Subject: Walking robot legs for our locomotion lab

Hello,

We are a university group working on balance and gait control. We need a bipedal walking machine: two legs on a pelvis, with no arms or upper body. We expect to order two a year. The first student is waiting for hers, so please plan for a quick first unit. It is a middle-priced research tool: cost matters, but less than being able to repair it ourselves with hand tools.

It walks forwards, backwards and sideways on a dry indoor floor. It need not turn. Standing, it should be no taller than 1.35 m, and it should weigh no more than 17 kg so that two people can lift it. It carries 1 kg of our instruments on the pelvis. From normal standing, each foot must come up 300 mm and reach down 300 mm. The sole must tilt 25 degrees fore and aft and 18 degrees to each side.

Our gait calculations ask for these continuous efforts in each leg:
- 230 N along the line from hip to foot
- 24 N m sideways and 17 N m fore and aft at the hip
- 18 N m fore and aft or 15 N m sideways at the ankle, not both at once

Our control code drives ten motors at most, and its computer stays on the bench. Power comes through a tether from our 24 V, 30 A supply. We also need to know which corners of each sole touch the floor.

The robot works under a gantry with four slings of 8 mm cord. There must be a stop button on the robot, and after a stop the body must settle, not drop.

Regards,
The locomotion lab

---

**1. Loads and number of axes**

At the limits of the brief, 17 kg plus 1 kg stands on one leg: 18 × 9.81 = 177 N. The requested 230 N is 1.3 times that, which leaves 53 N for acceleration. Ten motors make five axes a leg: hip roll, hip pitch, leg length, ankle pitch and ankle roll. Turning isn't needed, so there is no hip yaw.

**2. Changing the leg's length without a knee**

I set the hip about 650 mm above the ankle, so the leg must work from 350 to 950 mm.

- A knee needs two links of about 475 mm. At standing height it lies 346 mm off the line of force and must hold 177 × 0.346 = 61 N m.
- A telescope that closes to 350 mm and opens to 950 mm needs three sections, with guides in each.
- A straight leg that slides through the hip needs the same 177 N at every height, and its motor stays at the hip.

I take the sliding leg. Its price is a tube that rises above the hip when the foot lifts.

The tube is carbon fibre, 35 mm across flats, 1.5 mm thick and 1112 mm long. Its octagon stops it from turning between the rollers. Taken as a round tube, its section modulus is 1270 mm³, so 43 N m of peak roll torque gives 34 MPa. Eight rollers guide each leg. The side rollers stand 106 mm apart and see 43 / 0.106 = 406 N, plus half of any side force at the foot.

**3. Driving the slide**

A 15 mm square steel rack as long as the belts would weigh 1.7 kg a leg. A plain belt held only at its ends would have most of a metre free to stretch. Instead, one belt is bonded to the tube and a second lies in mesh with it, lifting off only to pass two idlers and a 16-tooth pulley. Only that short loop is free, wherever the leg stands. The belts weigh under 130 g a leg.

A 5010 motor drives the pulley through a 4.8:1 planetary stage and a 17:23 herringbone pair, which gives 12.3 mm a motor turn. At 15 A, with 15 % assumed lost, the force is 17.8 × 15 × 0.85 = 227 N.

**4. The hip**

With the leg upright, the foot stands 87 mm outboard of the roll axis, so the weight asks 177 × 0.087 = 15 N m of roll. The requested 24 N m governs.

Two planetary stages of 4.8:1 behind a 9225 motor would give about 23 N m, with 255 N on each module 1 tooth. A compound cycloid disc with 24 and 14 lobes gives 24 × 15 / 10 = 36:1 in one short unit and spreads the load over steel pins. It loses an estimated 42 %: 2.1 N m/A × 20 A × 0.58 = 24 N m. The gearbox swings between a 50 mm bore bearing behind and a 15 mm one in front.

Pitch uses the slide's motor type, two planetary stages and a spur pair, 38:1 in all: 1.33 × 15 × 0.85 = 16.9 N m. Its second stage carries about 110 N a tooth, so sun and ring are steel and the planets brass. The first stage's gears are nylon. The output shaft has a 12 mm bore for the slide's leads.

**5. Two motors share each ankle**

One ankle motor with its 15:1 cycloid gives 5.1 N m, far short of 18. Two of them, with 45 mm cranks and rods to the heel, work together in pitch and against each other in roll. Each rod pulls 5.13 / 0.045 = 114 N. Levers of 82 and 67 mm then give 18.7 N m in pitch or 15.3 N m in roll, and the leverage grows away from level.

The heel pin moves up to 42 mm vertically at 30 degrees, which the 45 mm crank covers. The drives sit 215 mm above the floor, so the foot carries no motor.

**6. Pelvis**

Two 15 mm slotted rails and an 8 mm aluminium deck tie the hips together. With 17 N m of pitch torque from hip to hip, the deck alone twists about 0.23 degrees. At 6 mm it would twist more than twice that. A mast between the legs carries five two-channel controllers, the power board and the stop button, about 1.03 m above the floor.

**7. Making two a year**

No piece justifies a mould.

- Filament printing: gearboxes, cases, brackets, feet and mast panel in PETG; ankle housings in ASA, for the motors' heat. Bearing seats are bored or reamed afterwards.
- Nylon powder printing: lightly loaded gears, motor cages and cups, ankle yokes.
- Milling: cycloid discs in 7075, hard anodised; their rings in acetal or nylon.
- Turning, with hobbing for the loaded gears: shafts, eccentrics, hubs, steel and brass gears. The steel ring gear is laser cut and broached instead.
- Laser cutting: deck, idler plates, cranks, retainers, rubber pads.
- Bought: motors, controllers, encoders, bearings, belts, pulleys, tube, rod ends, sensors.

**8. Cables**

The slide's leads twist inside the hollow pitch shaft and leave through tunnels in the case, clear of the leg. An 11 mm loom feeds each ankle. It hangs in a loop beside the foot to give slack for the whole stroke, and that loop can snag. An elastic cord from the slide motor's housing, right above it, must hold it up; the cord's length and pull have to be tried over the whole stroke.

**9. Assembly and service**

1. Bore the printed seats; fit inserts and bearings.
2. Build the roll and ankle reducers on their motors, one piece at a time.
3. Build the hip gearboxes; hang them between roll drives and idler plates; add rails, deck and mast.
4. Bolt each inner case half to its pitch shaft.
5. Build the legs with belts, ankle drives and feet.
6. Lay each leg in its case, set in both gear shafts in mesh, thread the belt and close the case.
7. Fit cap, ties and slide motor; tension the belt at the idlers.
8. Run the cables; zero the robot in its slings.

Most joints open with hex keys. The slide's planet carrier comes off with one screw, which frees the way to the case. The pitch wheel is pressed on and needs a puller, for which it has two threaded holes.

**10. Check against the brief**

- Walking forwards, backwards and sideways: missed until the loom's loop is held up. It hangs about 80 mm above the floor and sinks half as far as the pelvis does, so once the pelvis has sunk 160 mm it lies on the floor beside the foot.
- Standing height 1.35 m: met, 1.2 m. With one leg fully out and the other drawn fully up, the raised tube reaches 1.9 m, so the gantry needs that room.
- Mass 17 kg: estimated at 15 kg, to be weighed.
- Payload 1 kg: 16 kg on one leg is 157 N, within the slide's force; to be tested in gait. The deck has no holes for the instruments, but the rear rail's outward slot takes them on M3 slot nuts. The slings pass 40 mm to each side of the middle, which leaves 80 − 8 = 72 mm of slot between their cords.
- Foot travel 300 mm each way: met, 341 mm up and 359 mm down.
- Sole tilt 25 and 18 degrees: met one at a time, 30 and 21 from square to the leg; as the standing leg leans 3 degrees forward, that is 27 toe up and 33 toe down. Both at once are out of reach, since one heel pin would have to rise about 53 mm on a 45 mm crank; the lab must say whether it needs that.
- Leg force 230 N: missed on paper, 227 N at the rated 15 A on assumed losses. A 16:24 herringbone pair on the same centres must replace the 17:23 one; it gives 251 N, to be tested.
- Hip 24 and 17 N m: 24 calculated sideways; fore and aft just missed on paper, 16.9 at the rated 15 A. A 22:39 spur pair on the same centres must replace the 23:38 one; it gives about 18 N m. Both are to be tested, above all the roll reducer's losses.
- Ankle 18 or 15 N m: 18.7 or 15.3 calculated; to be tested.
- Continuous running: not shown. The heat of all ten motors in their plastic housings must be worked out at rated current before release.
- Ten motors: met, five a leg. The computer on the bench joins their controllers by CAN.
- Sole contact: met, four sensors a foot.
- Supply 24 V, 30 A: the controllers must hold their total draw to 720 W; to be tested.
- Slings: the 8 mm cords fit four 10 mm eyes; the eyes' strength in a catch is to be tested.
- Stop: relays cut the supply and a resistor brakes the motors. The pelvis should sink at about 0.4 m/s onto rubber buffers; to be tested. No joint has a brake, so the slings must catch a topple.
- Repair with hand tools: partly met. Screwed joints open with simple tools, but pressed or bonded gears, bearings and yokes need a puller or a new part; heat that frees a bond would ruin the plastic round it. I therefore supply a puller and ready-bonded spares with each robot, which raises its price.
- Cost: not costed; parts and making must be priced before release.
- Quick first unit: not shown. Nothing waits for a mould, but suppliers must still give delivery times, above all for hobbed and milled parts.

Weak spots, open where the lab or a sum must still answer:

- An upright leg has only about 8 degrees of roll each way before mast or other foot comes close. That shifts the pelvis 646 × sin 8° = 90 mm; the sole pads' inner edge is 79 mm from the middle, so standing still on one leg with a level pelvis has 11 mm in hand at most, and less because the standing leg itself shifts less than the pelvis. The lab's code must therefore also tilt the pelvis 5 degrees toward the standing foot, by pushing the other leg further out. At 8 + 5 = 13 degrees, within the ankle's 21, the shift is 646 × sin 13° = 145 mm, with 66 mm in hand before the leg's lag; to be tested.
- The roll disc's contact stress at peak torque is estimated close to yield, 790 of 840 MPa. Its fatigue life must be calculated; if that is too short, the disc must be hardened steel.
- Near full heel lift the rod's lever on the crank falls to about 16 mm, and peak torque would put 650 N in a rod. The control code must therefore hold the ankle motors to their rated 15 A there, which isn't programmed yet; that leaves 5.13 / 0.016 = 320 N and spares the small joint bearings.
- No housing is sealed, which suits a dry lab only.

The model that follows doesn't have the loom's cord, the 16:24 herringbone pair or the 22:39 spur pair yet, and can't be released until these and the open sums are settled.

design.py (build123d, millimetres) builds the pieces and their assembly, and ends with product, the parts list, where each made piece names the folder of its shop programs. Its other words: bodies: what moves as one, the first standing still; joins: how the copies of a body hold; joints: a tree, each at 0 in the pose drawn; stops: copies that meet at the end of a range; loops: pins that close a linkage; couples: gears, screws, belts and cables; cables: drawn only; order: each copy with the way it comes from, and how far; show: about six seconds of the product at work; yearly: how many are made in a year; spec: the ratings, loads, sizes and flows of such a product; drives: what moves each axis; tools: tool points with their payload; balances: it walks, flies, swims or balances. Part 1 of 4:

FILE: design.py
"""A knee-less biped whose straight legs slide through its hips. Ten driven axes."""
import math
from functools import cache

from build123d import *


# ---- Skeleton: x forward, y to the left, z up; heights on the leg count from the ankle's axes
LEAN = 3
ANKLE_Z, HIP_Z, CAP_TOP = 42, 646, 1158
LEG_Y, ROLL_Y = 147, 60
SIDES = {"right": -1, "left": 1}
PITCH_SWING, ANKLE_PITCH, ANKLE_ROLL = 180, 30, 21
ROLL_IN, ROLL_OUT = 90, 30  # the frame lies over the hips, so the long side swings the case under the pelvis
ROLL_FREE_PITCH = 45  # a leg that is swung so far forward passes mast and other leg through the whole roll range

# ---- Fits and standard parts
LEAD = 0.5  # lead-in at seats and shaft ends
GAP = 0.5  # axial room between pieces that turn past each other
SLIP, GRIP, K5 = 0.2, 0.04, 0.006  # a printed piece that is pushed in; a pressed one; a journal in its bearing
EASY = 0.02  # a journal, a dowel or a hexagon that is slid in by hand
N7 = 0.015  # a seat in metal is so much under a bearing whose load turns round it
SNUG, REGISTER = 0.03, 0.04  # seats in prints are bored after printing: so much under their bearing, so much over a pilot
BOND, PRELOAD = 0.06, 0.3  # room for retaining compound round a pin; rollers and clamps sink into the belt
PIN_BOND = 0.03  # the same in a hole that is reamed oversize
CLEAR = {2: 2.4, 2.2: 2.6, 2.9: 3.4, 3: 3.4, 4: 4.5, 5: 5.5}
PILOT, NYLON_PILOT = {2.2: 1.85, 2.9: 2.45}, 1.75  # for tapping screws in filament; for the 2.2 screw in nylon
PITCH = {2: 0.4, 3: 0.5, 4: 0.7, 5: 0.8, 6: 1}
INSERT = {3: 6, 4: 8, 5: 8}  # lengths of the heat-set inserts
CAP_HEAD = {2: 3.8, 3: 5.5, 4: 7, 5: 8.5}  # ISO 4762
HEX_KEY = {2: 1.5, 3: 2.5, 4: 3, 5: 4}
WASHER = {4: (4.3, 9, 0.8), 5: (5.3, 10, 1)}  # ISO 7089: bore, outside, thickness
NUTS = {  # name: standard, thread, flats, hexagon, overall
    "Nut M4": ("ISO10511", 4, 7, 3.2, 5), "Nut M6": ("ISO4035", 6, 10, 3, 3),
    "Plain nut M3": ("ISO4032", 3, 5.5, 2.4, 2.4), "Plain nut M4": ("ISO4032", 4, 7, 3.2, 3.2), "Lock nut M5": ("ISO10511", 5, 8, 4.7, 6.2)}
BEARINGS = {  # ISO 15: bore, outside, width
    "608": (8, 22, 7), "684": (4, 9, 4), "F686": (6, 13, 5), "687": (7, 14, 5), "688": (8, 16, 5),
    "6002": (15, 32, 9), "6801": (12, 21, 5), "6802": (15, 24, 5), "6804": (20, 32, 7),
    "6806": (30, 42, 7), "6807": (35, 47, 7), "6810": (50, 65, 7)}
BEARING_FLANGE = {"F686": (15, 1.1)}

# ---- Outrunner motors: diameter, length, bolt circle and thread of both faces
MOTORS = {"roll": (92, 30, 36, 4), "hip": (58, 22, 25, 3), "ankle": (60, 20, 25, 3)}
MOTOR_FACE, MOTOR_SHAFT, MOTOR_TAIL, MOTOR_PILOT, MOTOR_TEETH = 4, 6, 2, (8, 1.5), 24
MOTOR_WALL, MOTOR_AIR = 4, 1.5  # the wall that carries a stator; room round a rotor
MAGNET = (6, 2.5)
ENCODER, ENCODER_PITCH, ENCODER_LIFT, ENCODER_TURN = (35, 16), 28, 2.5, 45
PCB = 1.6

# ---- Planetary stage, 4.8 : 1, the same in hip pitch and slide
SUN_Z, PLANET_Z, RING_Z, PLANET_M, PLANET_W, PRINT_LASH = 15, 21, 57, 1, 10, 0.12
PLANET_R = PLANET_M * (SUN_Z + PLANET_Z) / 2
PLANET_RATIO = 1 + RING_Z / SUN_Z
PLANET_PIN, PLANET_PLAY, BRASS_PLAY = (5, 16), 0.2, 0.05
CARRIER_D, CARRIER_T, CARRIER_HEX = 45, 6, 10
SUN_FLANGE, SUN_BUSH = (34, 4), (4, 6, 5)
STAGE = CARRIER_T + PLANET_W + 2 * GAP
RING_BOLT_R = 38

# ---- Hip roll, along x: cage, motor, compound cycloid 36 : 1, bracket
CAGE_END, CAGE_D, CAGE_CHAMFER = -146, 100, 5
ROLL_RING_END, ROLL_FLOOR, ROLL_STEP, ROLL_SPLIT, BRACKET_FACE = -104, -96, -86, -80, -59
ROLL_BOLT_R, ROLL_LUG_D, ROLL_BOLT_SEAT, ROLL_BOLT = 51, 10, -141, 70
ROLL_LOBES, ROLL_E = (24, 14), 1.25  # rows this unlike pass little power to and fro, so the lobes lose 40 %
ROLL_PIN_R, ROLL_PIN_D, ROLL_PIN_L = (38, 30), (4, 6), 16
ROLL_RATIO = ROLL_LOBES[0] * (ROLL_LOBES[1] + 1) / (ROLL_LOBES[0] - ROLL_LOBES[1])
ROLL_DISC_END, OUTPUT_D, OUTPUT_BACK, ROLL_BEARING_Z = -75.5, 80, -68.5, -66
OUTPUT_BOLT_R, OUTPUT_BOLT_SEAT, OUTPUT_PILOT = 19, -68, (20, 2)
OUTPUT_DOWEL, OUTPUT_DOWEL_R = (6, 20), 18  # six carry the roll torque, 400 N each at its peak
ROLL_FLANGE, ROLL_SHOULDER = (47, 6), 54
CYCLOID_PLAY, CAM_LEAD = 0.06, 0.4  # the discs' hard anodising takes up 0.02 of this play
RETAINER, RETAINER_SCREW_R = (88, 60, 2.5), 38  # outside, bore, thickness
ROLL_LUG_T, TIE_SLEEVE = 6, (6, 4.3, 25)
ROLL_LUG_ROOT = 6  # the radius at which the milled ring's lugs run into it

# ---- Pelvis, from the hip axes
RAIL, RAIL_Z, RAIL_X = 15, 76, (-72.5, 72.5)
RAIL_SLOT, RAIL_LIP, RAIL_CORE, RAIL_PORT = 3.2, 1.2, 6.6, 2.5
RAIL_SEAT, RAIL_BOLTS = (-55, 16), (-48, -34, -6, 8)  # outboard of the roll axis; the seat ends where the case passes at 30 degrees
RAIL_DOWEL, RAIL_DOWELS, RAIL_DOWEL_DEPTH = (4, 30), (-41, 1), 8  # two locate each roll bracket on rail and deck
RAIL_L, DECK_BOLT_Y = 2 * (ROLL_Y + RAIL_SEAT[1]), 40
DECK_Z, DECK_T, DECK_HALF = RAIL_Z + RAIL / 2, 8, 72
MAST_HALF, MAST_TIP, MAST_T, MAST_FOOT, MAST_KNEE, MAST_TOP = 27, 8, 4, 70, 141, 300
MAST_SCREWS, MAST_SCREW_Z, UPSTAND = (-19, -8, 8, 19), 104, (10, 114)
MAST_LUG, MAST_LUG_SCREW = (38, 56, 6), 47  # from, to, high
PANEL_T, PANEL_SCREW_Z = 10, (130, 292)
DRIVER, DRIVER_HOLES, DRIVER_LIFT, DRIVER_Z = (136, 50), (128, 42), 5, (143, 199, 255)
REAR_DRIVER_Z, POWER_Z = (205, 261), 147
STOP_X, STOP_Z, STOP_SHELF, STOP_GUSSET = -31, 319, (44, 48, 5), (5, 290)  # the shelf: wide, long, thick; its gussets: thick, foot
IMU_AT, IMU_PITCH, BOARD_SPACER = (53, 0), 20, (2.2, 5)
RESISTOR, BRAKE_AT, DUMP_AT = (15.7, 20.7, 5), ((56, -30), (-58, -6)), (-58, -36)
READER, READER_AT, READER_HOLES = (36, 40), (-46, 39), (29, 33)
POWER_BOARD, POWER_T, POWER_HOLES, POWER_LIFT = (64, 136), 2, (54, 110), 5
POWER_INLET, POWER_FUSE, POWER_DUMP = (-12, 54), (-2, 42), (-20.6, -38)
POWER_PENDANT, POWER_STOP, POWER_READER = (-19.5, -63), (-10.5, -63), (3, -63)
BRANCH_AMPS, BRANCH_PITCH, BRANCH_FUSE_X, OUTLET_X = {"roll": 20, "slide": 30, "pitch": 20, "left": 20, "right": 20}, 19, 17, 26  # a row for each controller
BRANCH_Y = {name: BRANCH_PITCH * (k - 2) for k, name in enumerate(BRANCH_AMPS)}
XT60_PITCH = 7.2
SLING_EYE, SLING_AT = 10, (-20, 58)  # the gantry's four slings pass through these and round the rails
DECK_WINDOW, DECK_WINDOW_AT, GRIP_AT = (56, 42), (11, 32), (26, 103.5)  # a window for each side's leads; where each loom is held
PLATE_X, PLATE_T, PLATE_R, PLATE_HEAD = 80, 6, 24, 20
MOUNT_T, MOUNT_SCREW_R, MOUNT_TURN = 8, 18.5, 135

# ---- Hip gearbox: z runs outboard from the roll axis, along the pitch axis
BOX_REAR, BOX_FRONT, BOX_HALF, BOX_SPLIT, BOX_FACE = BRACKET_FACE + RETAINER[2] + GAP, 74, 50, 24, 50
BOX_CORNERS, BOX_EAVE, BOX_TAPER = (12, 25), 30, (3, 20, 12)
BOX_SCREWS, BOX_SCREW_SEAT = ((-44, 32), (-4, 36), (48, 30)), 32
IDLER_BOSS, IDLER_DEPTH = (44, 77), 4.5
IDLER_FLANGE_T, IDLER_SCREW_R, IDLER_SCREW_ANGLES = 2.5, 17.5, (67.5, 112.5, 247.5, 292.5)
WHEEL_Z, PINION_Z, SPUR_M, SPUR_LASH, SPUR_FROM, SPUR_TO = 38, 23, 1.25, 0.06, 25, 39
PINION_X = SPUR_M * (WHEEL_Z + PINION_Z) / 2
PITCH_RATIO = PLANET_RATIO ** 2 * WHEEL_Z / PINION_Z
PITCH_BEARING_Z, PINION_BEARING_Z, PITCH_CARRIER_Z = (15, 42), (19, 40), 8.5
PITCH_FLANGE, PITCH_FLANGE_Z, PITCH_BOLT_R, PITCH_BORE, PITCH_NUT = (56, 6), 51, 22, 12, (24, 4)
PITCH_DOWEL, PITCH_DOWEL_ANGLES = (5, 16), (30, 90, 270, 330)  # four carry the pitch torque, 375 N each at its peak
PITCH_HEX, HEX_GRIP, WHEEL_PULL_R = (25, 22), 0.02, 17  # diameter, across the flats: 17 and 34 MPa on them at rated and peak torque
PITCH_RING_D, PITCH_BOLT_ANGLES, EAR_W, EAR_T = 66, (60, 120, 240, 300), 12, 4
SPLINE, SPLINE_ANGLES = (4, 8), (40, 90, 140, 220, 270, 320)  # high, wide; they take both rings' torque into the gearbox
RING_FLAT, RING_FLAT_ROUND = PITCH_BORE / 2 + GAP, 1  # where the slide's leads pass, both rings stand so far from the pitch axis, with rounded edges
PITCH_MOTOR_TOP = PITCH_CARRIER_Z + CARRIER_T - 2 * STAGE - SUN_FLANGE[1]

# ---- Leg
TUBE, TUBE_WALL, TUBE_FROM, TUBE_TO = 35, 1.5, 28, 1140
BELT_PITCH, BELT_W, BELT_BACK, BELT_FROM, BELT_TO = 5, 16, 1.7, 135, 1125
BELT_TOOTH, BELT_TOOTH_R, BELT_MESH = 2.06, 1.49, 2.8  # HTD 5M; two belts in mesh meet flank to flank, with their roots 2.8 apart
BELT_X = -TUBE / 2 - 2 * BELT_BACK - BELT_MESH  # the back of the drive belt
CAP_FRONT, CAP_REAR, CAP_W, CAP_EDGE = 42, (-39, -35), 48, 16  # its rear leans in toward the crown
CAP_FLANK, CAP_END = (-14, 14), 13  # its flats: the sides from and to; half the width of front and rear
CAP_SKIRT = ((-33, 1072), (4, 1092), (CAP_FRONT, 1100))
TIES, TIE, TIE_HEAD = (243, 1064.5, 1069.5), (2.5, 1), (3.5, 4.5, 4)  # heights; the strap's width and thickness; the head
CAP_SEAMS, CAP_SEAM = (-17, 4), (1.2, 0.6)  # where they run; wide, deep
CAP_PINCH, BELT_SCREW_Z = (27, 1108), 1085
BELT_CLAMP, BELT_SET_SCREW_Z = (3, 45), 1117  # it holds nine teeth in mesh

# ---- Slide case: origin on the leg's axis, y along the leg, z outboard
CASE_HALF, CASE_NOSE, CASE_NOTCH = 33, 12, (25.5, 67)
CASE_EDGE = ((-37, 84), (-33, 84), (8, 62), (39, 55))
SLIDE_X, COVER_D = -37, 86
LOBE_D = (52, 98)
CASE_STEP = (108, 3.5)  # outside this diameter the inner face is set back by so much
CASE_SCREWS, CASE_SCREW_SEAT, NOSE_SCREW, NOSE_SCREW_SEAT = ((-32, 62), (24, 31), (-60, 36)), 27, (35, 48), 24
CASE_DOWEL, CASE_DOWELS = (4, 12), ((30, 0), (-68, 30))
SIDE_ROLLER_Y, SIDE_WINDOW = 53, 9
ROLLER_D, ROLLER_PIN, ROLLER_ROOM, REAR_ROLLER_Y, FRONT_ROLLER_Y = 13, (4, 36), 9, 50, 44
SIDE_JACK_X, SIDE_JACK_NUT, SIDE_TRAVEL = 13.5, 27.5, 0.5  # set screws bring the outer rollers onto the tube
# With the idlers here the bight takes up 21 whole teeth. Their travel changes that by 3.3 each way, so they tension the belt whichever teeth meet.
IDLER_D, IDLER_PIN, IDLER_Y, IDLER_TRAVEL, BIGHT_TEETH = 32, (8, 36), 27, 1.5, 21
IDLER_JACK, IDLER_JACK_Z, IDLER_JACK_NUT = 16, 14, 35  # a set screw behind each end of an idler's pin
BUFFER, BUFFER_T = (18, 22), 12  # rubber blocks on which the case lands
TIE_ROOM, TIE_ROOM_Y = 0.6, 54  # from here outward both mouths clear the ties
CASE_TUNNEL, CASE_TUNNEL_Z, CASE_TUNNEL_ANGLES = 7, -24, (150, 210)  # the slide's leads, from the pitch shaft's bore to the rear
HERRING_Z, HERRING_M, HERRING_HELIX, HERRING_FROM, HERRING_TO = (17, 23), 1.75, 25, 9.5, 25.5  # 17 MPa at the root under 230 N
PULLEY_X = SLIDE_X - HERRING_M * sum(HERRING_Z) / 2
PULLEY_Z, PULLEY_D, PULLEY_FLANGE, PULLEY_HUB, PULLEY_BORE, PULLEY_ROOM = 16, 24.3, (29, 9.5), (18, 16.5), 10, 38
GEAR_SQUARE = (15, 11)  # diameter, across the flats
SLIDE_LEAD = PULLEY_Z * BELT_PITCH * HERRING_Z[0] / HERRING_Z[1] / PLANET_RATIO  # 12.3 a motor turn
SLIDE_CARRIER_Z, SLIDE_BOLT_ANGLES = 36.5, (50, 135, 225, 310)
END_WASHER, END_RECESS, END_THREAD, SLIDE_PIN = (4.3, 12, 1), (14.5, 3.5), (9, 12), (5, 20)  # the carrier's end screw; tapped and drilled so deep
SLIDE_CARRIER_TOP = SLIDE_CARRIER_Z + CARRIER_T + END_RECESS[1]
SLIDE_RING_TOP = SLIDE_CARRIER_TOP + PLANET_W + 2 * GAP
SLIDE_MOTOR_BASE = SLIDE_RING_TOP + SUN_FLANGE[1] + MOTORS["hip"][1]
LID_Z, LID_T, LID_CHAMFER, LID_SCREW_R, LID_NOTCH = SLIDE_MOTOR_BASE + MOTOR_WALL, 9, 4, 31, (24, 22)
VENTS, VENT_R = 8, (11, 19)
BULLET, BULLET_Y, BULLET_Z, BULLET_X = (6, 28), (-11, 0, 11), 70, 42
BULLET_GRIP, LEAD_TUNNEL = 7, (9.5, 10)  # the supply leads come through the tunnel behind the plugs

# ---- Ankle drive: origin on the cranks' axis, z outboard
DRIVE_X, DRIVE_Z, DRIVE_R, COLLAR_HALF, COLLAR_R, COLLAR_H = -52, 173, 45, 43, 31, 16
HOUSING_T, HOUSING_FRONT, ANKLE_MOTOR_BASE, COVER_FACE = 32, 59, 11.5, 51.5
HOUSING_BOLT_R, HOUSING_BOLT_ANGLES, HOUSING_BOLT_SEAT = 39.5, (60, 140), 43
CABLE_SLOT, HOUSING_WINDOW = (-18, 12), (30, 37, -5.5)  # across, long, middle
ENCODER_SHIELD = (46, 1.5)  # soft steel between the two encoders, so that neither reads the other's magnet
ANKLE_LOBES, ANKLE_E, ANKLE_PIN, ANKLE_PIN_R = 15, 1, (3, 10), 26
ANKLE_FLANGE, ANKLE_DISC_Z, ANKLE_DISC_T, ANKLE_RING_D = (33, 3), 35.5, 6, 71
HUB_Z, HUB_T, DRIVE_PIN_D, DRIVE_PIN_R, RING_SCREW_R = 42, 11, 3, 15, 31
DRIVE_ROLLER, ROLLER_PLAY = 4.4, 0.05  # a bronze roller on each drive pin
DRIVE_HEAD, DRIVE_RELIEF = (4, 0.8), (2.8, 0.5)  # the pin's head and the grinding relief under it: across, long
ROLLER_FLOAT = 0.2  # a roller's end play between head and hub
CRANK_T, CRANK_HUB, CRANK_TIP, CRANK_SCREW_R = 6, 38, 15, 9.5
CRANK_R, HEEL_X, HEEL_Z = 45, -82, 48
CLAMP_GAP, CLAMP_SCREW, CLAMP_SEAT, CLAMP_WAIST = 0.5, (23.5, 35), 16, 44
FACET_LIFT, FACET_PITCH, SOLE_BOARD, SOLE_PORTS = 5, 36, (26, 46), (-8.5, 8.5)
ROD_L, ROD_D, ROD_ENGAGED = 169, 6, 9
ROD_END, ROD_SHANK, BALL_D, BALL_W = (18, 6.75, 30), 10, 12.7, 9  # ISO 12240-4 K, M6: eye, its width, length; shank; ball
BALL_PLAY, BALL_UNDER = 0.02, 0.05  # across, in the race; a spacer's shoulder lies so far under the ball's round
BALL_NECK, BALL_L = 6.7, 16  # on these necks a rod end swings 26 degrees each way, and full roll asks 23.2; the length over spacers and washers

# ---- Ankle joint and foot
YOKE_D, YOKE_FLOOR, YOKE_GAP, YOKE_EAR, YOKE_PLUG = 44, 21, 24, (19, 10.5), 40
CROSS, SHIM, PITCH_PIN, ROLL_AXLE = (31, 23, 14), (8, 0.5), (6, 16), (6, 50)
FOOT_L, FOOT_W, FOOT_WAIST, FOOT_UNDER, FOOT_TOP, FOOT_TIP = 212, 150, 86, 3, 20, 11
TOE_X, TOE_NOTCH, TOE_SCOOP = 56, (86, 58), (60, 17, 10)  # the scoop between the toes: across, top, deep
BLOCK_X, BLOCK_W = (16, 25), 19
RIB_X, RIB_Y, RIB_TOP = (-101, -38), (27, 43), 58
HEEL_BUSH, HEEL_FLANGE, HEEL_WASHER, HEEL_BOSS = 10, (13, 9), (5.3, 15, 1.2), 18  # the boss ends short of the sensor's screws
SENSOR, SENSOR_AT, SENSOR_PITCH, SENSOR_TOP, SOLE_PAD = (32, 16), (82, 53), 17, 6.5, (42, 30, 2)
WIRE_HOLE, BAND_X, BAND_T = (63, 50, 7), (27, 50), 0.5
TOE_TAPE, TOE_TAPE_AT, TOE_TAPE_TURN = (64, 16), (71, 30), -34

SLIDE_OUT = CAP_SKIRT[0][1] - HIP_Z - CASE_NOTCH[1]  # the cap meets the case
SLIDE_IN = HIP_Z - CASE_NOTCH[1] - BUFFER[1] - DRIVE_Z - COLLAR_HALF  # the ankle housing meets its buffers; 700 in all


# ======================================================================== features
CENTRE = ((0, 0),)


def polar(r, angles, centre=(0, 0)):
    return [(centre[0] + r * math.cos(math.radians(a)), centre[1] + r * math.sin(math.radians(a))) for a in angles]


def circle_of(r, count, start=0, centre=(0, 0)):
    return polar(r, [start + 360 * k / count for k in range(count)], centre)


def paired(points):
    """The points and their mirror images across x."""
    return [(x, s * y) for x, y in points for s in (1, -1)]


def corners(w, h, centre=(0, 0)):
    return [(centre[0] + i * w / 2, centre[1] + k * h / 2) for i in (-1, 1) for k in (-1, 1)]


def post(d, z0, z1, at=CENTRE, on=Plane.XY, mode=Mode.ADD):
    with Locations(on), Locations(*[(x, y, (z0 + z1) / 2) for x, y in at]):
        Cylinder(d / 2, abs(z1 - z0), mode=mode)


def bore(d, z0, z1, at=CENTRE, on=Plane.XY):
    post(d, z0, z1, at, on, Mode.SUBTRACT)


def sink(d, mouth, depth, at=CENTRE, on=Plane.XY):
    """A 90 degree countersink, d across at its mouth; depth has the sign of the way in."""
    radii = (d / 2, d / 2 - abs(depth))[::1 if depth > 0 else -1]
    with Locations(on), Locations(*[(x, y, mouth + depth / 2) for x, y in at]):
        Cone(*radii, abs(depth), mode=Mode.SUBTRACT)


def seat(d, mouth, floor, at=CENTRE, on=Plane.XY):
    """A bore with a lead-in."""
    bore(d, mouth, floor, at, on)
    sink(d + 2 * LEAD, mouth, math.copysign(LEAD, floor - mouth), at, on)


def bearing_seat(size, mouth, way, relief, at=CENTRE, on=Plane.XY, sunk=0, play=-SNUG):
    """The seat of an outer ring, and behind it a shoulder that clears the inner ring."""
    d, outside, width = BEARINGS[size]
    floor = mouth + way * (width + sunk)
    seat(outside + play, mouth, floor, at, on)
    bore(round(outside - (outside - d) / 3), floor, floor + way * relief, at, on)


def flanged_seat(size, mouth, end, at=CENTRE, on=Plane.XY):
    """A seat that runs through, so that it can be reamed in line with its fellow; the flange lies in a recess."""
    (d, thick), way = BEARING_FLANGE[size], math.copysign(1, end - mouth)
    bore(d + 2 * SLIP, mouth, mouth + way * thick, at, on)
    seat(BEARINGS[size][1] - SNUG, mouth + way * thick, end, at, on)


def insert_holes(m, mouth, way, at, on=Plane.XY, extra=2):
    bore(m + 1, mouth, mouth + way * (INSERT[m] + extra), at, on)


def screw_holes(m, top, head, end, at, on=Plane.XY, washer=False):
    """Clearance holes, counterbored from top down to the head or its washer."""
    bore(CLEAR[m], head, end, at, on)
    bore((WASHER[m][1] if washer else CAP_HEAD[m]) + 0.7, top, head, at, on)


def flush_holes(m, top, end, at):
    """Clearance holes for ISO 10642 screws."""
    bore(CLEAR[m], top, end, at)
    sink(2.24 * m, top, math.copysign((2.24 * m - CLEAR[m]) / 2, end - top), at)


def slab(sketch, z0, z1, on=Plane.XY, mode=Mode.ADD):
    extrude(on.offset(min(z0, z1)) * sketch, abs(z1 - z0), dir=on.z_dir, mode=mode)


def pocket(sketch, z0, z1, on=Plane.XY):
    slab(sketch, z0, z1, on, Mode.SUBTRACT)


def block(x, y, z, mode=Mode.ADD):
    with Locations(tuple(sum(span) / 2 for span in (x, y, z))):
        Box(*(abs(b - a) for a, b in (x, y, z)), mode=mode)


def notch(x, y, z):
    block(x, y, z, Mode.SUBTRACT)


def outline(points, radius=0):
    area = sum(a[0] * b[1] - a[1] * b[0] for a, b in zip(points, [*points[1:], points[0]]))
    with BuildSketch() as s:
        Polygon(*points[::1 if area > 0 else -1], align=None)
        if radius:
            fillet(s.vertices(), radius)
    return s.sketch


def journal(size):
    return BEARINGS[size][0] + K5


def easy_journal(size):
    return BEARINGS[size][0] - EASY


def rounded(w, h, r, at=CENTRE):
    with BuildSketch() as s, Locations(*at):
        RectangleRounded(w, h, r)
    return s.sketch


def oblong(length, width, at=CENTRE, turn=0):
    with BuildSketch() as s, Locations(*at):
        SlotOverall(length, width, rotation=turn)
    return s.sketch


def polygon(across_flats, sides, at=CENTRE):
    with BuildSketch() as s, Locations(*at):
        RegularPolygon(across_flats / 2, sides, major_radius=False, rotation=180 / sides)
    return s.sketch


def teardrop(d0, d1, length, x=0):
    """Two circles on the x axis and the tangents between them."""
    a = math.degrees(math.acos((d0 - d1) / 2 / length))
    with BuildSketch() as s:
        with Locations((x, 0)):
            Circle(d0 / 2)
        with Locations((x + length, 0)):
            Circle(d1 / 2)
        add(outline(polar(d0 / 2, (a, -a), (x, 0)) + polar(d1 / 2, (-a, a), (x + length, 0))))
    return s.sketch


def squared(d, across_flats):
    with BuildSketch() as s:
        Circle(d / 2)
        Rectangle(across_flats, across_flats, mode=Mode.INTERSECT)
    return s.sketch


def flats(height, z0, z1, angles=(0, 90, 180, 270)):
    """Flats on a shaft, at height from its axis."""
    with Locations(*[Rot(0, 0, a) * Pos(height + 2, 0, (z0 + z1) / 2) for a in angles]):
        Box(4, 12, z1 - z0, mode=Mode.SUBTRACT)


def turned(profile):
    """A body of revolution about z from (diameter, z) corners."""
    revolve(Plane.XZ * outline([(d / 2, z) for d, z in profile]), Axis.Z)


def stepped(steps, inside=0, lead=0.3):
    """The corners of a shaft from (diameter, from, to) steps, each outer edge broken by lead."""
    points = [(inside, steps[0][1])]
    for k, (d, z0, z1) in enumerate(steps):
        below, above = steps[k - 1][0] if k else 0, steps[k + 1][0] if k + 1 < len(steps) else 0
        broken = z1 - z0 > 2
        points += [(d - 2 * lead, z0), (d, z0 + lead)] if broken and below < d else [(d, z0)]
        points += [(d, z1 - lead), (d - 2 * lead, z1)] if broken and above < d else [(d, z1)]
    return points + [(inside, steps[-1][2])]


@cache
def involute(module, teeth, thin, top=1.0, root=1.25):
    """Teeth of 20 degrees, the first on +x; thin comes off each tooth's thickness."""
    r, pressure = module * teeth / 2, math.radians(20)
    base, tip, floor = r * math.cos(pressure), r + top * module, r - root * module

    def half(radius):
        a = math.acos(min(base / radius, 1))
        return math.degrees((math.pi * module / 2 - thin) / (2 * r) + math.tan(pressure) - pressure - math.tan(a) + a)

    start, step = max(base, floor), 360 / teeth
    with BuildLine() as tooth:
        for side in (-1, 1):
            ThreePointArc(*[polar(q, [side * half(q)])[0] for q in (start, 0.55 * start + 0.45 * tip, tip)])
            if floor < start:
                Line(*[polar(q, [side * half(start)])[0] for q in (floor, start)])
        ThreePointArc(*polar(tip, (-half(tip), 0, half(tip))))
        ThreePointArc(*polar(floor, (half(start), step / 2, step - half(start))))
    return Face(Wire([edge.rotate(Axis.Z, k * step) for k in range(teeth) for edge in tooth.edges()]))


def ring_teeth():
    """The room inside a planetary ring."""
    return involute(PLANET_M, RING_Z, -PRINT_LASH, 1.25, 0.85)


def lobe_point(lobes, pin_r, pin_d, e, share):
    """A point on the disc that rolls inside lobes + 1 pins on a circle of pin_r, e off centre; share counts lobes from the root on +x."""
    n, phase = lobes + 1, 2 * math.pi * share
    t = (phase - 0.6 * math.sin(phase)) / lobes  # even shares lie closer in the roots
    at = Vector(pin_r * math.cos(t) - e * math.cos(n * t), pin_r * math.sin(t) - e * math.sin(n * t))
    out = Vector(pin_r * math.cos(t) - e * n * math.cos(n * t), pin_r * math.sin(t) - e * n * math.sin(n * t))
    return at - out.normalized() * (pin_d / 2 + CYCLOID_PLAY)


def cycloid(lobes, pin_r, pin_d, e):
    points = [lobe_point(lobes, pin_r, pin_d, e, k / 16) for k in range(16 * lobes)]
    with BuildSketch() as s:
        with BuildLine():
            Spline(*points, periodic=True)
        make_face()
    return s.sketch


def lobe_room(pin_r, pin_d, e):
    """The bore in which such a disc runs; the pins lie in grooves of its wall."""
    return 2 * (pin_r + 2 * e) - pin_d + 0.8


def motor_bolts(motor):
    return circle_of(MOTORS[motor][2] / 2, 4)


ENCODER_SCREWS = circle_of(ENCODER_PITCH / 2, 2, ENCODER_TURN)


def board_posts(face, way, at, pilot, deep, on=Plane.XY):
    """Posts for a small board, with pilot holes that run on deep below the face."""
    top = face + way * ENCODER_LIFT
    post(5, face - way * 0.5, top, at, on)
    bore(pilot, top, face - way * deep, at, on)


def stator_face(motor, inner, outer, pilot=NYLON_PILOT):
    """Holes in the wall that carries a stator on its inner face and an encoder on its outer one."""
    bore(MOTOR_SHAFT + 4, inner, outer)
    bore(CLEAR[MOTORS[motor][3]], inner, outer, motor_bolts(motor))
    board_posts(outer, math.copysign(1, outer - inner), ENCODER_SCREWS, pilot, MOTOR_WALL)


# ======================================================================== hip roll
ROLL_BOLTS = circle_of(ROLL_BOLT_R, 6, 30)
ROLL_PINS = [circle_of(r, lobes + 1) for r, lobes in zip(ROLL_PIN_R, ROLL_LOBES)]
ROLL_MOTOR_TOP = CAGE_END + MOTOR_WALL + MOTORS["roll"][1]
OUTPUT_BOLTS = circle_of(OUTPUT_BOLT_R, 6, 30)
OUTPUT_DOWELS = circle_of(OUTPUT_DOWEL_R, 6)
OUTPUT_FLOOR = ROLL_DISC_END + 2 * GAP
ROLL_CAM_Z = ROLL_FLOOR + 3 * GAP
ROLL_ROWS = [(lobes, r, d, ROLL_E) for lobes, r, d in zip(ROLL_LOBES, ROLL_PIN_R, ROLL_PIN_D)]
ROLL_DISC_Z = (ROLL_FLOOR + GAP, ROLL_STEP - GAP / 2, ROLL_DISC_END)
ROLL_PILOT = (OUTPUT_D + 8, 2)
RETAINER_SCREWS = circle_of(RETAINER_SCREW_R, 6)


def make_roll_cage():
    room, base = MOTORS["roll"][0] + 2 * MOTOR_AIR, CAGE_END + MOTOR_WALL
    with BuildPart() as p:
        turned([(0, CAGE_END), (CAGE_D - 2 * CAGE_CHAMFER, CAGE_END), (CAGE_D, CAGE_END + CAGE_CHAMFER), (CAGE_D, ROLL_RING_END),
                (room, ROLL_RING_END), (room, base + 3), (room - 6, base), (0, base)])
        for z in (ROLL_BOLT_SEAT, ROLL_RING_END - ROLL_LUG_T):
            post(ROLL_LUG_D, z, z + ROLL_LUG_T, ROLL_BOLTS)
        with Locations((0, 0, (ROLL_BOLT_SEAT + ROLL_RING_END) / 2)), PolarLocations(ROLL_BOLT_R, 6, 30):  # the tie bolts' sleeves lie open between their lugs
            Box(ROLL_LUG_D, ROLL_LUG_D - 3, TIE_SLEEVE[2], mode=Mode.SUBTRACT)
        bore(room, base + 3, ROLL_RING_END)
        bore(CAP_HEAD[4] + 0.7, CAGE_END, ROLL_BOLT_SEAT, ROLL_BOLTS)
        bore(CLEAR[4], CAGE_END, ROLL_RING_END, ROLL_BOLTS)
        bore(4, base + 6, ROLL_RING_END - 5, polar(CAGE_D / 2 - 1, (60, 120)))  # cooling slots
        bore(16, CAGE_END, base, circle_of(34, 6, 30))  # air and phase leads
        stator_face("roll", base, CAGE_END)
    return p.part


def roll_ring_outline():
    with BuildSketch() as s:
        Circle(CAGE_D / 2)
        with Locations(*ROLL_BOLTS):
            Circle(ROLL_LUG_D / 2)
        fillet([v for v in s.vertices() if abs(math.hypot(v.X, v.Y) - CAGE_D / 2) < GAP and abs(v.Y) > GAP], ROLL_LUG_ROOT)
    return s.sketch


def make_roll_ring():
    """The fixed ring of the reducer, with 25 pins; the output ring shuts them in."""
    with BuildPart() as p:
        slab(roll_ring_outline(), ROLL_RING_END, ROLL_SPLIT)
        post(ROLL_PILOT[0] - REGISTER, ROLL_SPLIT, ROLL_SPLIT + ROLL_PILOT[1])  # pilot in the bracket
        bore(OUTPUT_D + 2, ROLL_STEP, ROLL_SPLIT + ROLL_PILOT[1])
        bore(lobe_room(ROLL_PIN_R[0], ROLL_PIN_D[0], ROLL_E), ROLL_FLOOR, ROLL_STEP)
        bore(ROLL_PIN_D[0], ROLL_STEP - ROLL_PIN_L, ROLL_STEP, ROLL_PINS[0])
        bearing_seat("6804", ROLL_FLOOR, -1, 1)
        bore(CLEAR[4], ROLL_RING_END, ROLL_SPLIT, ROLL_BOLTS)
    return p.part


def sling_eye(s):
    return s * SLING_AT[0], SLING_AT[1]


def on_rail_seat(s, places):
    return [(RAIL_X[0], s * x) for x in places]


def roll_bracket(s):
    """Carries the output bearing and the rear rail; its shoulder slopes down on the side s, where the case swings up."""
    top = RAIL_Z - RAIL / 2
    head = [(RAIL_SEAT[0], top), (RAIL_SEAT[1], top), *polar(CAGE_D / 2, (ROLL_OUT, 180)), (RAIL_SEAT[0], top / 2)]
    with BuildPart() as p:
        post(CAGE_D, ROLL_SPLIT, BRACKET_FACE)
        post(ROLL_LUG_D, ROLL_SPLIT, BRACKET_FACE, ROLL_BOLTS)
        slab(outline([(s * x, y) for x, y in head]), ROLL_SPLIT, BRACKET_FACE)
        bore(OUTPUT_D + 2, ROLL_SPLIT, OUTPUT_BACK + GAP)
        seat(ROLL_PILOT[0], ROLL_SPLIT, ROLL_SPLIT + ROLL_PILOT[1] + GAP)
        bearing_seat("6810", BRACKET_FACE, -1, 2)  # its shoulder takes the hip's rearward thrust, the retainer the forward one
        insert_holes(3, BRACKET_FACE, -1, RETAINER_SCREWS, extra=1)
        insert_holes(4, ROLL_SPLIT, 1, ROLL_BOLTS, extra=3)
        insert_holes(4, top, -1, on_rail_seat(s, RAIL_BOLTS), Plane.ZX, extra=5)
        bore(RAIL_DOWEL[0], top, top - RAIL_DOWEL_DEPTH, on_rail_seat(s, RAIL_DOWELS), Plane.ZX)
        bore(SLING_EYE, ROLL_SPLIT, BRACKET_FACE, [sling_eye(s)])
    return p.part


def make_right_roll_bracket():
    return roll_bracket(SIDES["right"])


def make_left_roll_bracket():
    return roll_bracket(SIDES["left"])


def retainer_outline():
    with BuildSketch() as s:
        Circle(RETAINER[0] / 2)
    return s.sketch


def make_bearing_retainer():
    """Shuts the output bearing's outer ring into the bracket."""
    top = BRACKET_FACE + RETAINER[2]
    with BuildPart() as p:
        slab(retainer_outline(), BRACKET_FACE, top)
        bore(RETAINER[1], BRACKET_FACE, top)
        flush_holes(3, top, BRACKET_FACE, RETAINER_SCREWS)
    return p.part


def make_roll_disc():
    """24 lobes roll in the fixed ring, 14 in the output ring: 600 MPa on a pin at rated torque and 790 at peak, where 7075-T6 begins to yield at 840."""
    outside, (low, step, high) = BEARINGS["6002"][1], ROLL_DISC_Z
    with BuildPart() as p:
        slab(cycloid(*ROLL_ROWS[0]), low, step)
        slab(cycloid(*ROLL_ROWS[1]), step, high)
        bore(outside - 4, low, high)
        seat(outside + BOND, high, ROLL_CAM_Z)
    return p.part


def make_roll_output():
    """The turning ring, with 15 pins that the disc shuts in; the hip gearbox is dowelled and bolted to its hub and clamps the bearing between them."""
    hub, low = BEARINGS["6810"][0], ROLL_STEP + GAP
    with BuildPart() as p:
        turned(stepped([(OUTPUT_D, low, OUTPUT_BACK), (ROLL_SHOULDER, OUTPUT_BACK, ROLL_BEARING_Z), (hub - BOND, ROLL_BEARING_Z, BRACKET_FACE),
                        (OUTPUT_PILOT[0] - SLIP, BRACKET_FACE, BRACKET_FACE + OUTPUT_PILOT[1])], lead=LEAD))
        bore(lobe_room(ROLL_PIN_R[1], ROLL_PIN_D[1], ROLL_E), low, OUTPUT_FLOOR)
        bore(ROLL_PIN_D[1], low, low + ROLL_PIN_L, ROLL_PINS[1])
        bearing_seat("608", OUTPUT_FLOOR, 1, 1.5, play=BOND)
        bore(OUTPUT_PILOT[0] / 2, OUTPUT_FLOOR, BRACKET_FACE + OUTPUT_PILOT[1])
        screw_holes(5, OUTPUT_FLOOR, OUTPUT_BOLT_SEAT, BRACKET_FACE, OUTPUT_BOLTS, washer=True)
        seat(OUTPUT_DOWEL[0], BRACKET_FACE, BRACKET_FACE - OUTPUT_DOWEL[1] / 2 - GAP, OUTPUT_DOWELS)
    return p.part


# An eccentric: concentric steps, then (diameter, from, to) of the cam's shoulder, of the cam and of the tip.
# The load turns with it, so its inner rings need no press: they are slid on by hand.
ROLL_ECCENTRIC = (
    [(ROLL_FLANGE[0], ROLL_MOTOR_TOP, ROLL_MOTOR_TOP + ROLL_FLANGE[1]), (22, ROLL_MOTOR_TOP + ROLL_FLANGE[1], ROLL_FLOOR - BEARINGS["6804"][2]),
     (easy_journal("6804"), ROLL_FLOOR - BEARINGS["6804"][2], ROLL_FLOOR)],
    [(16.5, ROLL_FLOOR, ROLL_CAM_Z), (easy_journal("6002"), ROLL_CAM_Z, ROLL_DISC_END - GAP)],
    (easy_journal("608"), ROLL_DISC_END - GAP, OUTPUT_FLOOR + BEARINGS["608"][2]))


def eccentric(sizes, e, motor):
    steps, cams, (tip_d, _, top) = sizes
    face, m = steps[0][1], MOTORS[motor][3]
    with BuildPart() as p:
        turned(stepped(steps))
        for d, z0, z1 in cams:
            post(d, z0, z1, [(e, 0)])
        chamfer(p.edges().sort_by(Axis.Z)[-1], CAM_LEAD)
        turned(stepped([(tip_d, cams[-1][1], top)]))
        bore(MOTOR_PILOT[0], face, face + MOTOR_PILOT[1] + GAP)
        flush_holes(m, steps[0][2], face, motor_bolts(motor))
    return p.part


def make_roll_eccentric():
    return eccentric(ROLL_ECCENTRIC, ROLL_E, "roll")


IDLER_END = PLATE_X + PLATE_T + MOUNT_T - MOTOR_WALL + MOTOR_TAIL
IDLER_FACE = IDLER_BOSS[1] + IDLER_FLANGE_T
IDLER_SHAFT = [(BEARINGS["6802"][0] - BOND, IDLER_BOSS[1] - IDLER_DEPTH + GAP, IDLER_BOSS[1]), (IDLER_BOSS[0], IDLER_BOSS[1], IDLER_FACE),
               (17.5, IDLER_FACE, PLATE_X), (journal("6802"), PLATE_X, PLATE_X + PLATE_T), (MAGNET[0] + 1, PLATE_X + PLATE_T, IDLER_END)]
IDLER_SCREWS = polar(IDLER_SCREW_R, IDLER_SCREW_ANGLES)
MOUNT_SCREWS = circle_of(MOUNT_SCREW_R, 2, MOUNT_TURN)


def make_idler_shaft():
    """Its flange is screwed to the gearbox and takes the bending; its pilot takes the shear."""
    with BuildPart() as p:
        turned(stepped(IDLER_SHAFT))
        flush_holes(3, IDLER_FACE, IDLER_BOSS[1], IDLER_SCREWS)
    return p.part


def plate_bolts(s):
    return [(s * x, RAIL_Z) for x in RAIL_BOLTS]


def idler_plate_outline(s):
    (inner, outer), top = RAIL_SEAT, RAIL_Z + RAIL / 2
    neck = top - PLATE_HEAD
    edge = [(PLATE_R, 0), (PLATE_R, neck - 30), (outer, top), (inner, top), (inner, neck), (-PLATE_R, neck - 30), (-PLATE_R, 0)]
    with BuildSketch() as plate:
        add(outline([(s * x, y) for x, y in edge]))
        fillet([v for v in plate.vertices() if v.Y > 1], 6)
        Circle(PLATE_R)
    return plate.sketch


def idler_plate(s):
    with BuildPart() as p:
        slab(idler_plate_outline(s), PLATE_X, PLATE_X + PLATE_T)
        bearing_seat("6802", PLATE_X, 1, 1, play=0)
        bore(CLEAR[4], PLATE_X, PLATE_X + PLATE_T, plate_bolts(s))
        bore(4, PLATE_X, PLATE_X + PLATE_T, MOUNT_SCREWS)
        bore(SLING_EYE, PLATE_X, PLATE_X + PLATE_T, [sling_eye(s)])
    return p.part


def make_right_idler_plate():
    return idler_plate(SIDES["right"])


def make_left_idler_plate():
    return idler_plate(SIDES["left"])


def make_encoder_mount():
    low = PLATE_X + PLATE_T
    with BuildPart() as p:
        post(2 * PLATE_R, low, low + MOUNT_T)
        slab(rounded(20, 50, 4, [(0, 25)]), low, low + MOUNT_T)  # the lead is tied to this tail
        bore(MOTOR_SHAFT + 4, low, low + MOUNT_T)
        bore(CLEAR[4], low, low + MOUNT_T, MOUNT_SCREWS + [(-4, 42), (4, 42)])
        board_posts(low + MOUNT_T, 1, ENCODER_SCREWS, NYLON_PILOT, 4)
    return p.part


# ======================================================================== planetary stages
PLANETS = circle_of(PLANET_R, 3)


def make_sun_gear():
    """Stands on a rotor."""
    d, t = SUN_FLANGE
    with BuildPart() as p:
        post(d, 0, t)
        slab(involute(PLANET_M, SUN_Z, PRINT_LASH), t, t + GAP + PLANET_W)
        bore(MOTOR_PILOT[0] + SLIP / 2, 0, MOTOR_PILOT[1] + GAP)
        flush_holes(3, t, 0, motor_bolts("hip"))
    return p.part


def make_planet_gear():
    with BuildPart() as p:
        slab(involute(PLANET_M, PLANET_Z, PRINT_LASH), 0, PLANET_W)
        seat(PLANET_PIN[0] + PLANET_PLAY, 0, PLANET_W)
    return p.part


# The hip pitch's second stage puts 110 N on a tooth, which is too much for nylon: sun and ring are steel, the planets brass
OUTPUT_PLANET = [(PLANET_M * (PLANET_Z + 2), 0, PLANET_W)]
SECOND_SUN = [(PLANET_M * (SUN_Z + 2), CARRIER_T, STAGE - GAP), (SUN_BUSH[0] - BRASS_PLAY, STAGE - GAP, STAGE - GAP + SUN_BUSH[2])]


def make_output_planet():
    with BuildPart() as p:
        slab(involute(PLANET_M, PLANET_Z, PRINT_LASH), 0, PLANET_W)
        bore(PLANET_PIN[0] + BRASS_PLAY, 0, PLANET_W)
    return p.part


def make_second_sun():
    """Stands in the first carrier; its tip runs in a bronze bush in the pinion."""
    with BuildPart() as p:
        slab(polygon(CARRIER_HEX - BOND, 6), 0, CARRIER_T)
        slab(involute(PLANET_M, SUN_Z, SPUR_LASH), *SECOND_SUN[0][1:])
        turned(stepped(SECOND_SUN[1:], lead=0.1))
    return p.part


CARRIER = [(CARRIER_D, 0, CARRIER_T)]


def make_planet_carrier():
    with BuildPart() as p:
        turned(stepped(CARRIER))
        pocket(polygon(CARRIER_HEX, 6), 0, CARRIER_T)
        bore(PLANET_PIN[0], 0, CARRIER_T, PLANETS)
    return p.part


# ======================================================================== hip gearbox
PINION_AT = ((PINION_X, 0),)
PITCH_EARS = polar(RING_BOLT_R, PITCH_BOLT_ANGLES)
PITCH_BOLTS = circle_of(PITCH_BOLT_R, 6)
PITCH_DOWELS = polar(PITCH_BOLT_R, PITCH_DOWEL_ANGLES)
PITCH_RING_TOP = PITCH_CARRIER_Z - GAP
PITCH_RING_SPLIT = PITCH_RING_TOP - PLANET_W
PITCH_MOTOR_BASE = PITCH_MOTOR_TOP - MOTORS["hip"][1]


def box_outline(rear=0, front=0, side=0):
    x0, x1, y = BOX_REAR + rear, BOX_FRONT - front, BOX_HALF - side
    with BuildSketch() as s:
        add(outline([(x0, -y), (x1, -y), (x1, y), (x0, y)]))
        fillet(s.vertices().group_by(Axis.X)[0], BOX_CORNERS[0])
        fillet(s.vertices().group_by(Axis.X)[-1], BOX_CORNERS[1] - side)
    return s.sketch


def splined(play=0):
    """The outside of the two pitch rings."""
    high, wide = SPLINE
    with BuildSketch() as s:
        Circle(PITCH_RING_D / 2 + play)
        with Locations(*[Rot(0, 0, a) * Pos(PITCH_RING_D / 2, 0) for a in SPLINE_ANGLES]):
            RectangleRounded(2 * (high + play), wide + play, 1)
    return s.sketch


def crosswise(points):
    """Places with their two coordinates swapped, as those about the roll axis are on the gearbox's end faces."""
    return [(y, x) for x, y in points]


def make_hip_gearbox():
    """Swings on the roll axis; holds the planetary stages and the inner bearings."""
    lip = PITCH_BEARING_Z[0]
    with BuildPart() as p:
        slab(box_outline(), -BOX_SPLIT, BOX_SPLIT)
        post(IDLER_BOSS[0], BOX_FRONT - 1, IDLER_BOSS[1], on=Plane.YZ)
        post(ROLL_SHOULDER, BRACKET_FACE, BOX_REAR, on=Plane.YZ)
        Box(4 * BOX_FRONT, 4 * BOX_HALF, 2 * BOX_SPLIT, mode=Mode.INTERSECT)
        pocket(Pos(PINION_X, 0) * splined(SLIP / 2), -BOX_SPLIT, PITCH_RING_TOP)
        sink(PITCH_RING_D + SLIP + 2 * LEAD, -BOX_SPLIT, LEAD, PINION_AT)
        bore(CARRIER_D + 2, PITCH_RING_TOP, lip, PINION_AT)
        bore(BEARINGS["6804"][1] + 2, -BOX_SPLIT, lip)
        bearing_seat("6804", lip, 1, 2)
        bearing_seat("6802", BOX_SPLIT, -1, 4, PINION_AT)
        pocket(rounded(22, 52, 6, [(-33, 0)]), -BOX_SPLIT, BOX_SPLIT - 5)
        pocket(rounded(42, 20, 6, paired([(-16, 33)])), -BOX_SPLIT, BOX_SPLIT - 14)
        insert_holes(4, BOX_SPLIT, -1, paired(BOX_SCREWS))
        insert_holes(3, -BOX_SPLIT, 1, polar(RING_BOLT_R, PITCH_BOLT_ANGLES, PINION_AT[0]))
        bore(BOX_DOWEL[0], BOX_SPLIT, BOX_SPLIT - BOX_DOWEL[1] / 2, BOX_DOWELS)
        insert_holes(5, BRACKET_FACE, 1, crosswise(OUTPUT_BOLTS), Plane.YZ, extra=3)
        seat(OUTPUT_DOWEL[0], BRACKET_FACE, BRACKET_FACE + OUTPUT_DOWEL[1] / 2, crosswise(OUTPUT_DOWELS), Plane.YZ)
        seat(OUTPUT_PILOT[0], BRACKET_FACE, BRACKET_FACE + OUTPUT_PILOT[1] + GAP, on=Plane.YZ)
        seat(BEARINGS["6802"][0], IDLER_BOSS[1], IDLER_BOSS[1] - IDLER_DEPTH, on=Plane.YZ)
        insert_holes(3, IDLER_BOSS[1], -1, crosswise(IDLER_SCREWS), Plane.YZ, extra=1)
    return p.part


BOX_DOWEL, BOX_DOWELS = (4, 12), paired([(20, 40)])

def make_gearbox_lid():
    """Covers the spur pair and holds the outer bearings."""
    roof = PINION_BEARING_Z[1]
    with BuildPart() as p:
        slab(box_outline(), BOX_SPLIT, BOX_EAVE)
        loft([Plane.XY.offset(BOX_EAVE) * box_outline(), Plane.XY.offset(BOX_FACE) * box_outline(*BOX_TAPER)])
        pocket(teardrop(SPUR_M * (WHEEL_Z + 2) + 3, SPUR_M * (PINION_Z + 2) + 3, PINION_X), BOX_SPLIT, roof)
        bearing_seat("6806", BOX_FACE, -1, 2, sunk=1)
        bearing_seat("6801", roof, 1, 1, PINION_AT)
        screw_holes(4, BOX_FACE, BOX_SCREW_SEAT, BOX_SPLIT, paired(BOX_SCREWS))
        seat(BOX_DOWEL[0] + EASY, BOX_SPLIT, BOX_SPLIT + BOX_DOWEL[1] / 2 + 1, BOX_DOWELS)
    return p.part


def lead_flat(z0, z1):
    """What is kept of a ring that reaches from z0 to z1: it ends in a flat with rounded edges, clear of the pitch shaft's bore."""
    with BuildPart() as kept:
        block((RING_FLAT - PINION_X, PITCH_RING_D), (-PITCH_RING_D, PITCH_RING_D), (z0, z1))
        fillet(kept.edges().filter_by(Axis.Y).group_by(Axis.X)[0], RING_FLAT_ROUND)
    return kept.part


def make_output_ring():
    """The ring of the second stage; 1.9 of steel stays behind its teeth at the flat."""
    with BuildPart() as p:
        slab(splined(), PITCH_RING_SPLIT, PITCH_RING_TOP)
        add(lead_flat(PITCH_RING_SPLIT, PITCH_RING_TOP), mode=Mode.INTERSECT)
        pocket(ring_teeth(), PITCH_RING_SPLIT, PITCH_RING_TOP)
    return p.part


def ears(z0, z1):
    for a in PITCH_BOLT_ANGLES:
        slab(Rot(0, 0, a) * oblong(2 * EAR_W, EAR_W, [(RING_BOLT_R - EAR_W / 2, 0)]), z0, z1)


def make_pitch_ring():
    """The ring of the first stage; it holds the output ring in."""
    with BuildPart() as p:
        slab(splined(), -BOX_SPLIT, PITCH_RING_SPLIT)
        post(PITCH_RING_D, -BOX_SPLIT - EAR_T, -BOX_SPLIT)
        ears(-BOX_SPLIT - EAR_T, -BOX_SPLIT)
        add(lead_flat(-BOX_SPLIT - EAR_T, PITCH_RING_SPLIT), mode=Mode.INTERSECT)
        pocket(ring_teeth(), -BOX_SPLIT - EAR_T, PITCH_RING_SPLIT)
        bore(MOTORS["hip"][0] + 2 * MOTOR_AIR, -BOX_SPLIT - EAR_T, PITCH_MOTOR_TOP + SUN_FLANGE[1])
        bore(CLEAR[3], -BOX_SPLIT - EAR_T, -BOX_SPLIT, PITCH_EARS)
    return p.part


def make_pitch_motor_cup():
    end, rim = PITCH_MOTOR_BASE - MOTOR_WALL, -BOX_SPLIT - EAR_T
    with BuildPart() as p:
        post(PITCH_RING_D + 1, end, rim)
        ears(end, rim)
        bore(MOTORS["hip"][0] + 2 * MOTOR_AIR, PITCH_MOTOR_BASE, rim)
        screw_holes(3, end, rim - 10, rim, PITCH_EARS)
        bore(11, end, PITCH_MOTOR_BASE, circle_of(24.5, 2))  # air
        for s in (1, -1):  # the phase leads leave by the upper slot
            notch((-4.5, 4.5), (s * 19, s * PITCH_RING_D), (end, PITCH_MOTOR_BASE + 5))
        stator_face("hip", PITCH_MOTOR_BASE, end)
    return p.part


PITCH_THREAD = (PITCH_BEARING_Z[0] - PITCH_NUT[1] - 1, PITCH_BEARING_Z[0] + 1)  # M20 x 1; its nut is tightened to 20 N m
PITCH_SHAFT = [(BEARINGS["6804"][0], PITCH_THREAD[0], SPUR_FROM + GAP), (PITCH_HEX[0], SPUR_FROM + GAP, SPUR_TO), (journal("6806"), SPUR_TO, BOX_FACE - 1),
               (33.5, BOX_FACE - 1, PITCH_FLANGE_Z), (PITCH_FLANGE[0], PITCH_FLANGE_Z, PITCH_FLANGE_Z + PITCH_FLANGE[1])]
PITCH_MOUTH = 1  # the bore's edges are broken so much, for the leads
SPUR_MIDDLE = (SPUR_FROM + SPUR_TO) / 2


def make_pitch_shaft():
    """Hollow for the slide's leads, with a hexagon for the wheel and the flange that carries the slide case."""
    with BuildPart() as p:
        turned(stepped(PITCH_SHAFT, PITCH_BORE))
        flats(PITCH_HEX[1] / 2, *PITCH_SHAFT[1][1:], range(0, 360, 60))
        for end, way in ((PITCH_SHAFT[0][1], 1), (PITCH_SHAFT[-1][2], -1)):
            sink(PITCH_BORE + 2 * PITCH_MOUTH, end, way * PITCH_MOUTH)
        bore(4, *PITCH_SHAFT[-1][1:], PITCH_BOLTS)
        bore(PITCH_DOWEL[0], *PITCH_SHAFT[-1][1:], PITCH_DOWELS)
    return p.part


WHEEL_BLANK = [(SPUR_M * (WHEEL_Z + 2), SPUR_FROM, SPUR_TO)]
WHEEL_HEX, WHEEL_LEAD, WHEEL_PULL_HOLES = PITCH_HEX[1] - HEX_GRIP, 2, circle_of(WHEEL_PULL_R, 2)


def make_pitch_wheel():
    """Pressed onto the shaft's hexagon; two M4 holes take a puller."""
    with BuildPart() as p:
        slab(involute(SPUR_M, WHEEL_Z, SPUR_LASH), SPUR_FROM, SPUR_TO)
        pocket(polygon(WHEEL_HEX, 6), SPUR_FROM, SPUR_TO)
        sink(WHEEL_HEX + 2 * WHEEL_LEAD, SPUR_TO, -WHEEL_LEAD)
        bore(4, SPUR_FROM, SPUR_TO, WHEEL_PULL_HOLES)
    return p.part


SPACER_FROM = PITCH_BEARING_Z[0] + BEARINGS["6804"][2]
PITCH_SPACER = [(23.5, SPACER_FROM, SPACER_FROM + 1), (27, SPACER_FROM + 1, SPUR_FROM)]  # on the inner ring; round the wheel's hexagon


def make_pitch_spacer():
    with BuildPart() as p:
        turned(stepped(PITCH_SPACER, BEARINGS["6804"][0] + 0.1))
    return p.part


PINION_HEX = (PITCH_CARRIER_Z, PITCH_CARRIER_Z + CARRIER_T)
PITCH_PINION = [(journal("6802"), PINION_HEX[1], BOX_SPLIT), (17.5, BOX_SPLIT, SPUR_FROM - GAP),
                (SPUR_M * (PINION_Z + 2), SPUR_FROM - GAP, SPUR_TO + GAP), (14.5, SPUR_TO + GAP, PINION_BEARING_Z[1]),
                (journal("6801"), PINION_BEARING_Z[1], PINION_BEARING_Z[1] + BEARINGS["6801"][2])]


def make_pitch_pinion():
    with BuildPart() as p:
        turned(stepped(PITCH_PINION[:2], lead=0.2))
        slab(involute(SPUR_M, PINION_Z, SPUR_LASH), *PITCH_PINION[2][1:])
        turned(stepped(PITCH_PINION[3:]))
        slab(polygon(CARRIER_HEX - BOND, 6), *PINION_HEX)
        bore(SUN_BUSH[1], PINION_HEX[0], PINION_HEX[0] + SUN_BUSH[2] + 1)
    return p.part


# ======================================================================== slide
SLIDE_AT, PULLEY_AT = ((SLIDE_X, 0),), ((PULLEY_X, 0),)
REAR_ROLLERS = paired([(BELT_X + PRELOAD - ROLLER_D / 2, REAR_ROLLER_Y)])
FRONT_ROLLERS = paired([(TUBE / 2 + ROLLER_D / 2, FRONT_ROLLER_Y)])
IDLER_X = BELT_X + PRELOAD - IDLER_D / 2
IDLERS = paired([(IDLER_X, IDLER_Y)])
SIDE_ROLLER_Z = TUBE / 2 + ROLLER_D / 2
SIDE_JACKS = corners(2 * SIDE_JACK_X, 2 * SIDE_ROLLER_Y)
SLIDE_BOLTS = polar(RING_BOLT_R, SLIDE_BOLT_ANGLES)
LID_SCREWS = polar(LID_SCREW_R, range(60, 360, 60))
PULLEY_BEARING_Z = (-PULLEY_HUB[1] - GAP, HERRING_TO + GAP)
FLANGE_FACE = PITCH_FLANGE_Z + PITCH_FLANGE[1] - (LEG_Y - ROLL_Y)
FLANGE_SCREW_SEAT = FLANGE_FACE + 6


def side_pins(way):
    return [(s * SIDE_ROLLER_Y, way * SIDE_ROLLER_Z) for s in (1, -1)]


def bundle(grow=0):
    """The line that a strap takes round tube and belts."""
    half = polar(TUBE / 2 / math.cos(math.pi / 8), (22.5, 67.5, 112.5)) + [(BELT_X, BELT_W / 2)]
    with BuildSketch() as s:
        add(outline(half + [(x, -y) for x, y in half[::-1]]))
        if grow:
            offset(amount=grow)
    return s.sketch


def case_lobe(way):
    """The bulge round gears, pulley and idlers."""
    with BuildPart() as p:
        slab(teardrop(*LOBE_D, SLIDE_X - PULLEY_X, PULLEY_X), 0, way * CASE_HALF)
        chamfer(p.edges().group_by(Axis.Z)[-1 if way > 0 else 0], 2)
    return p.part
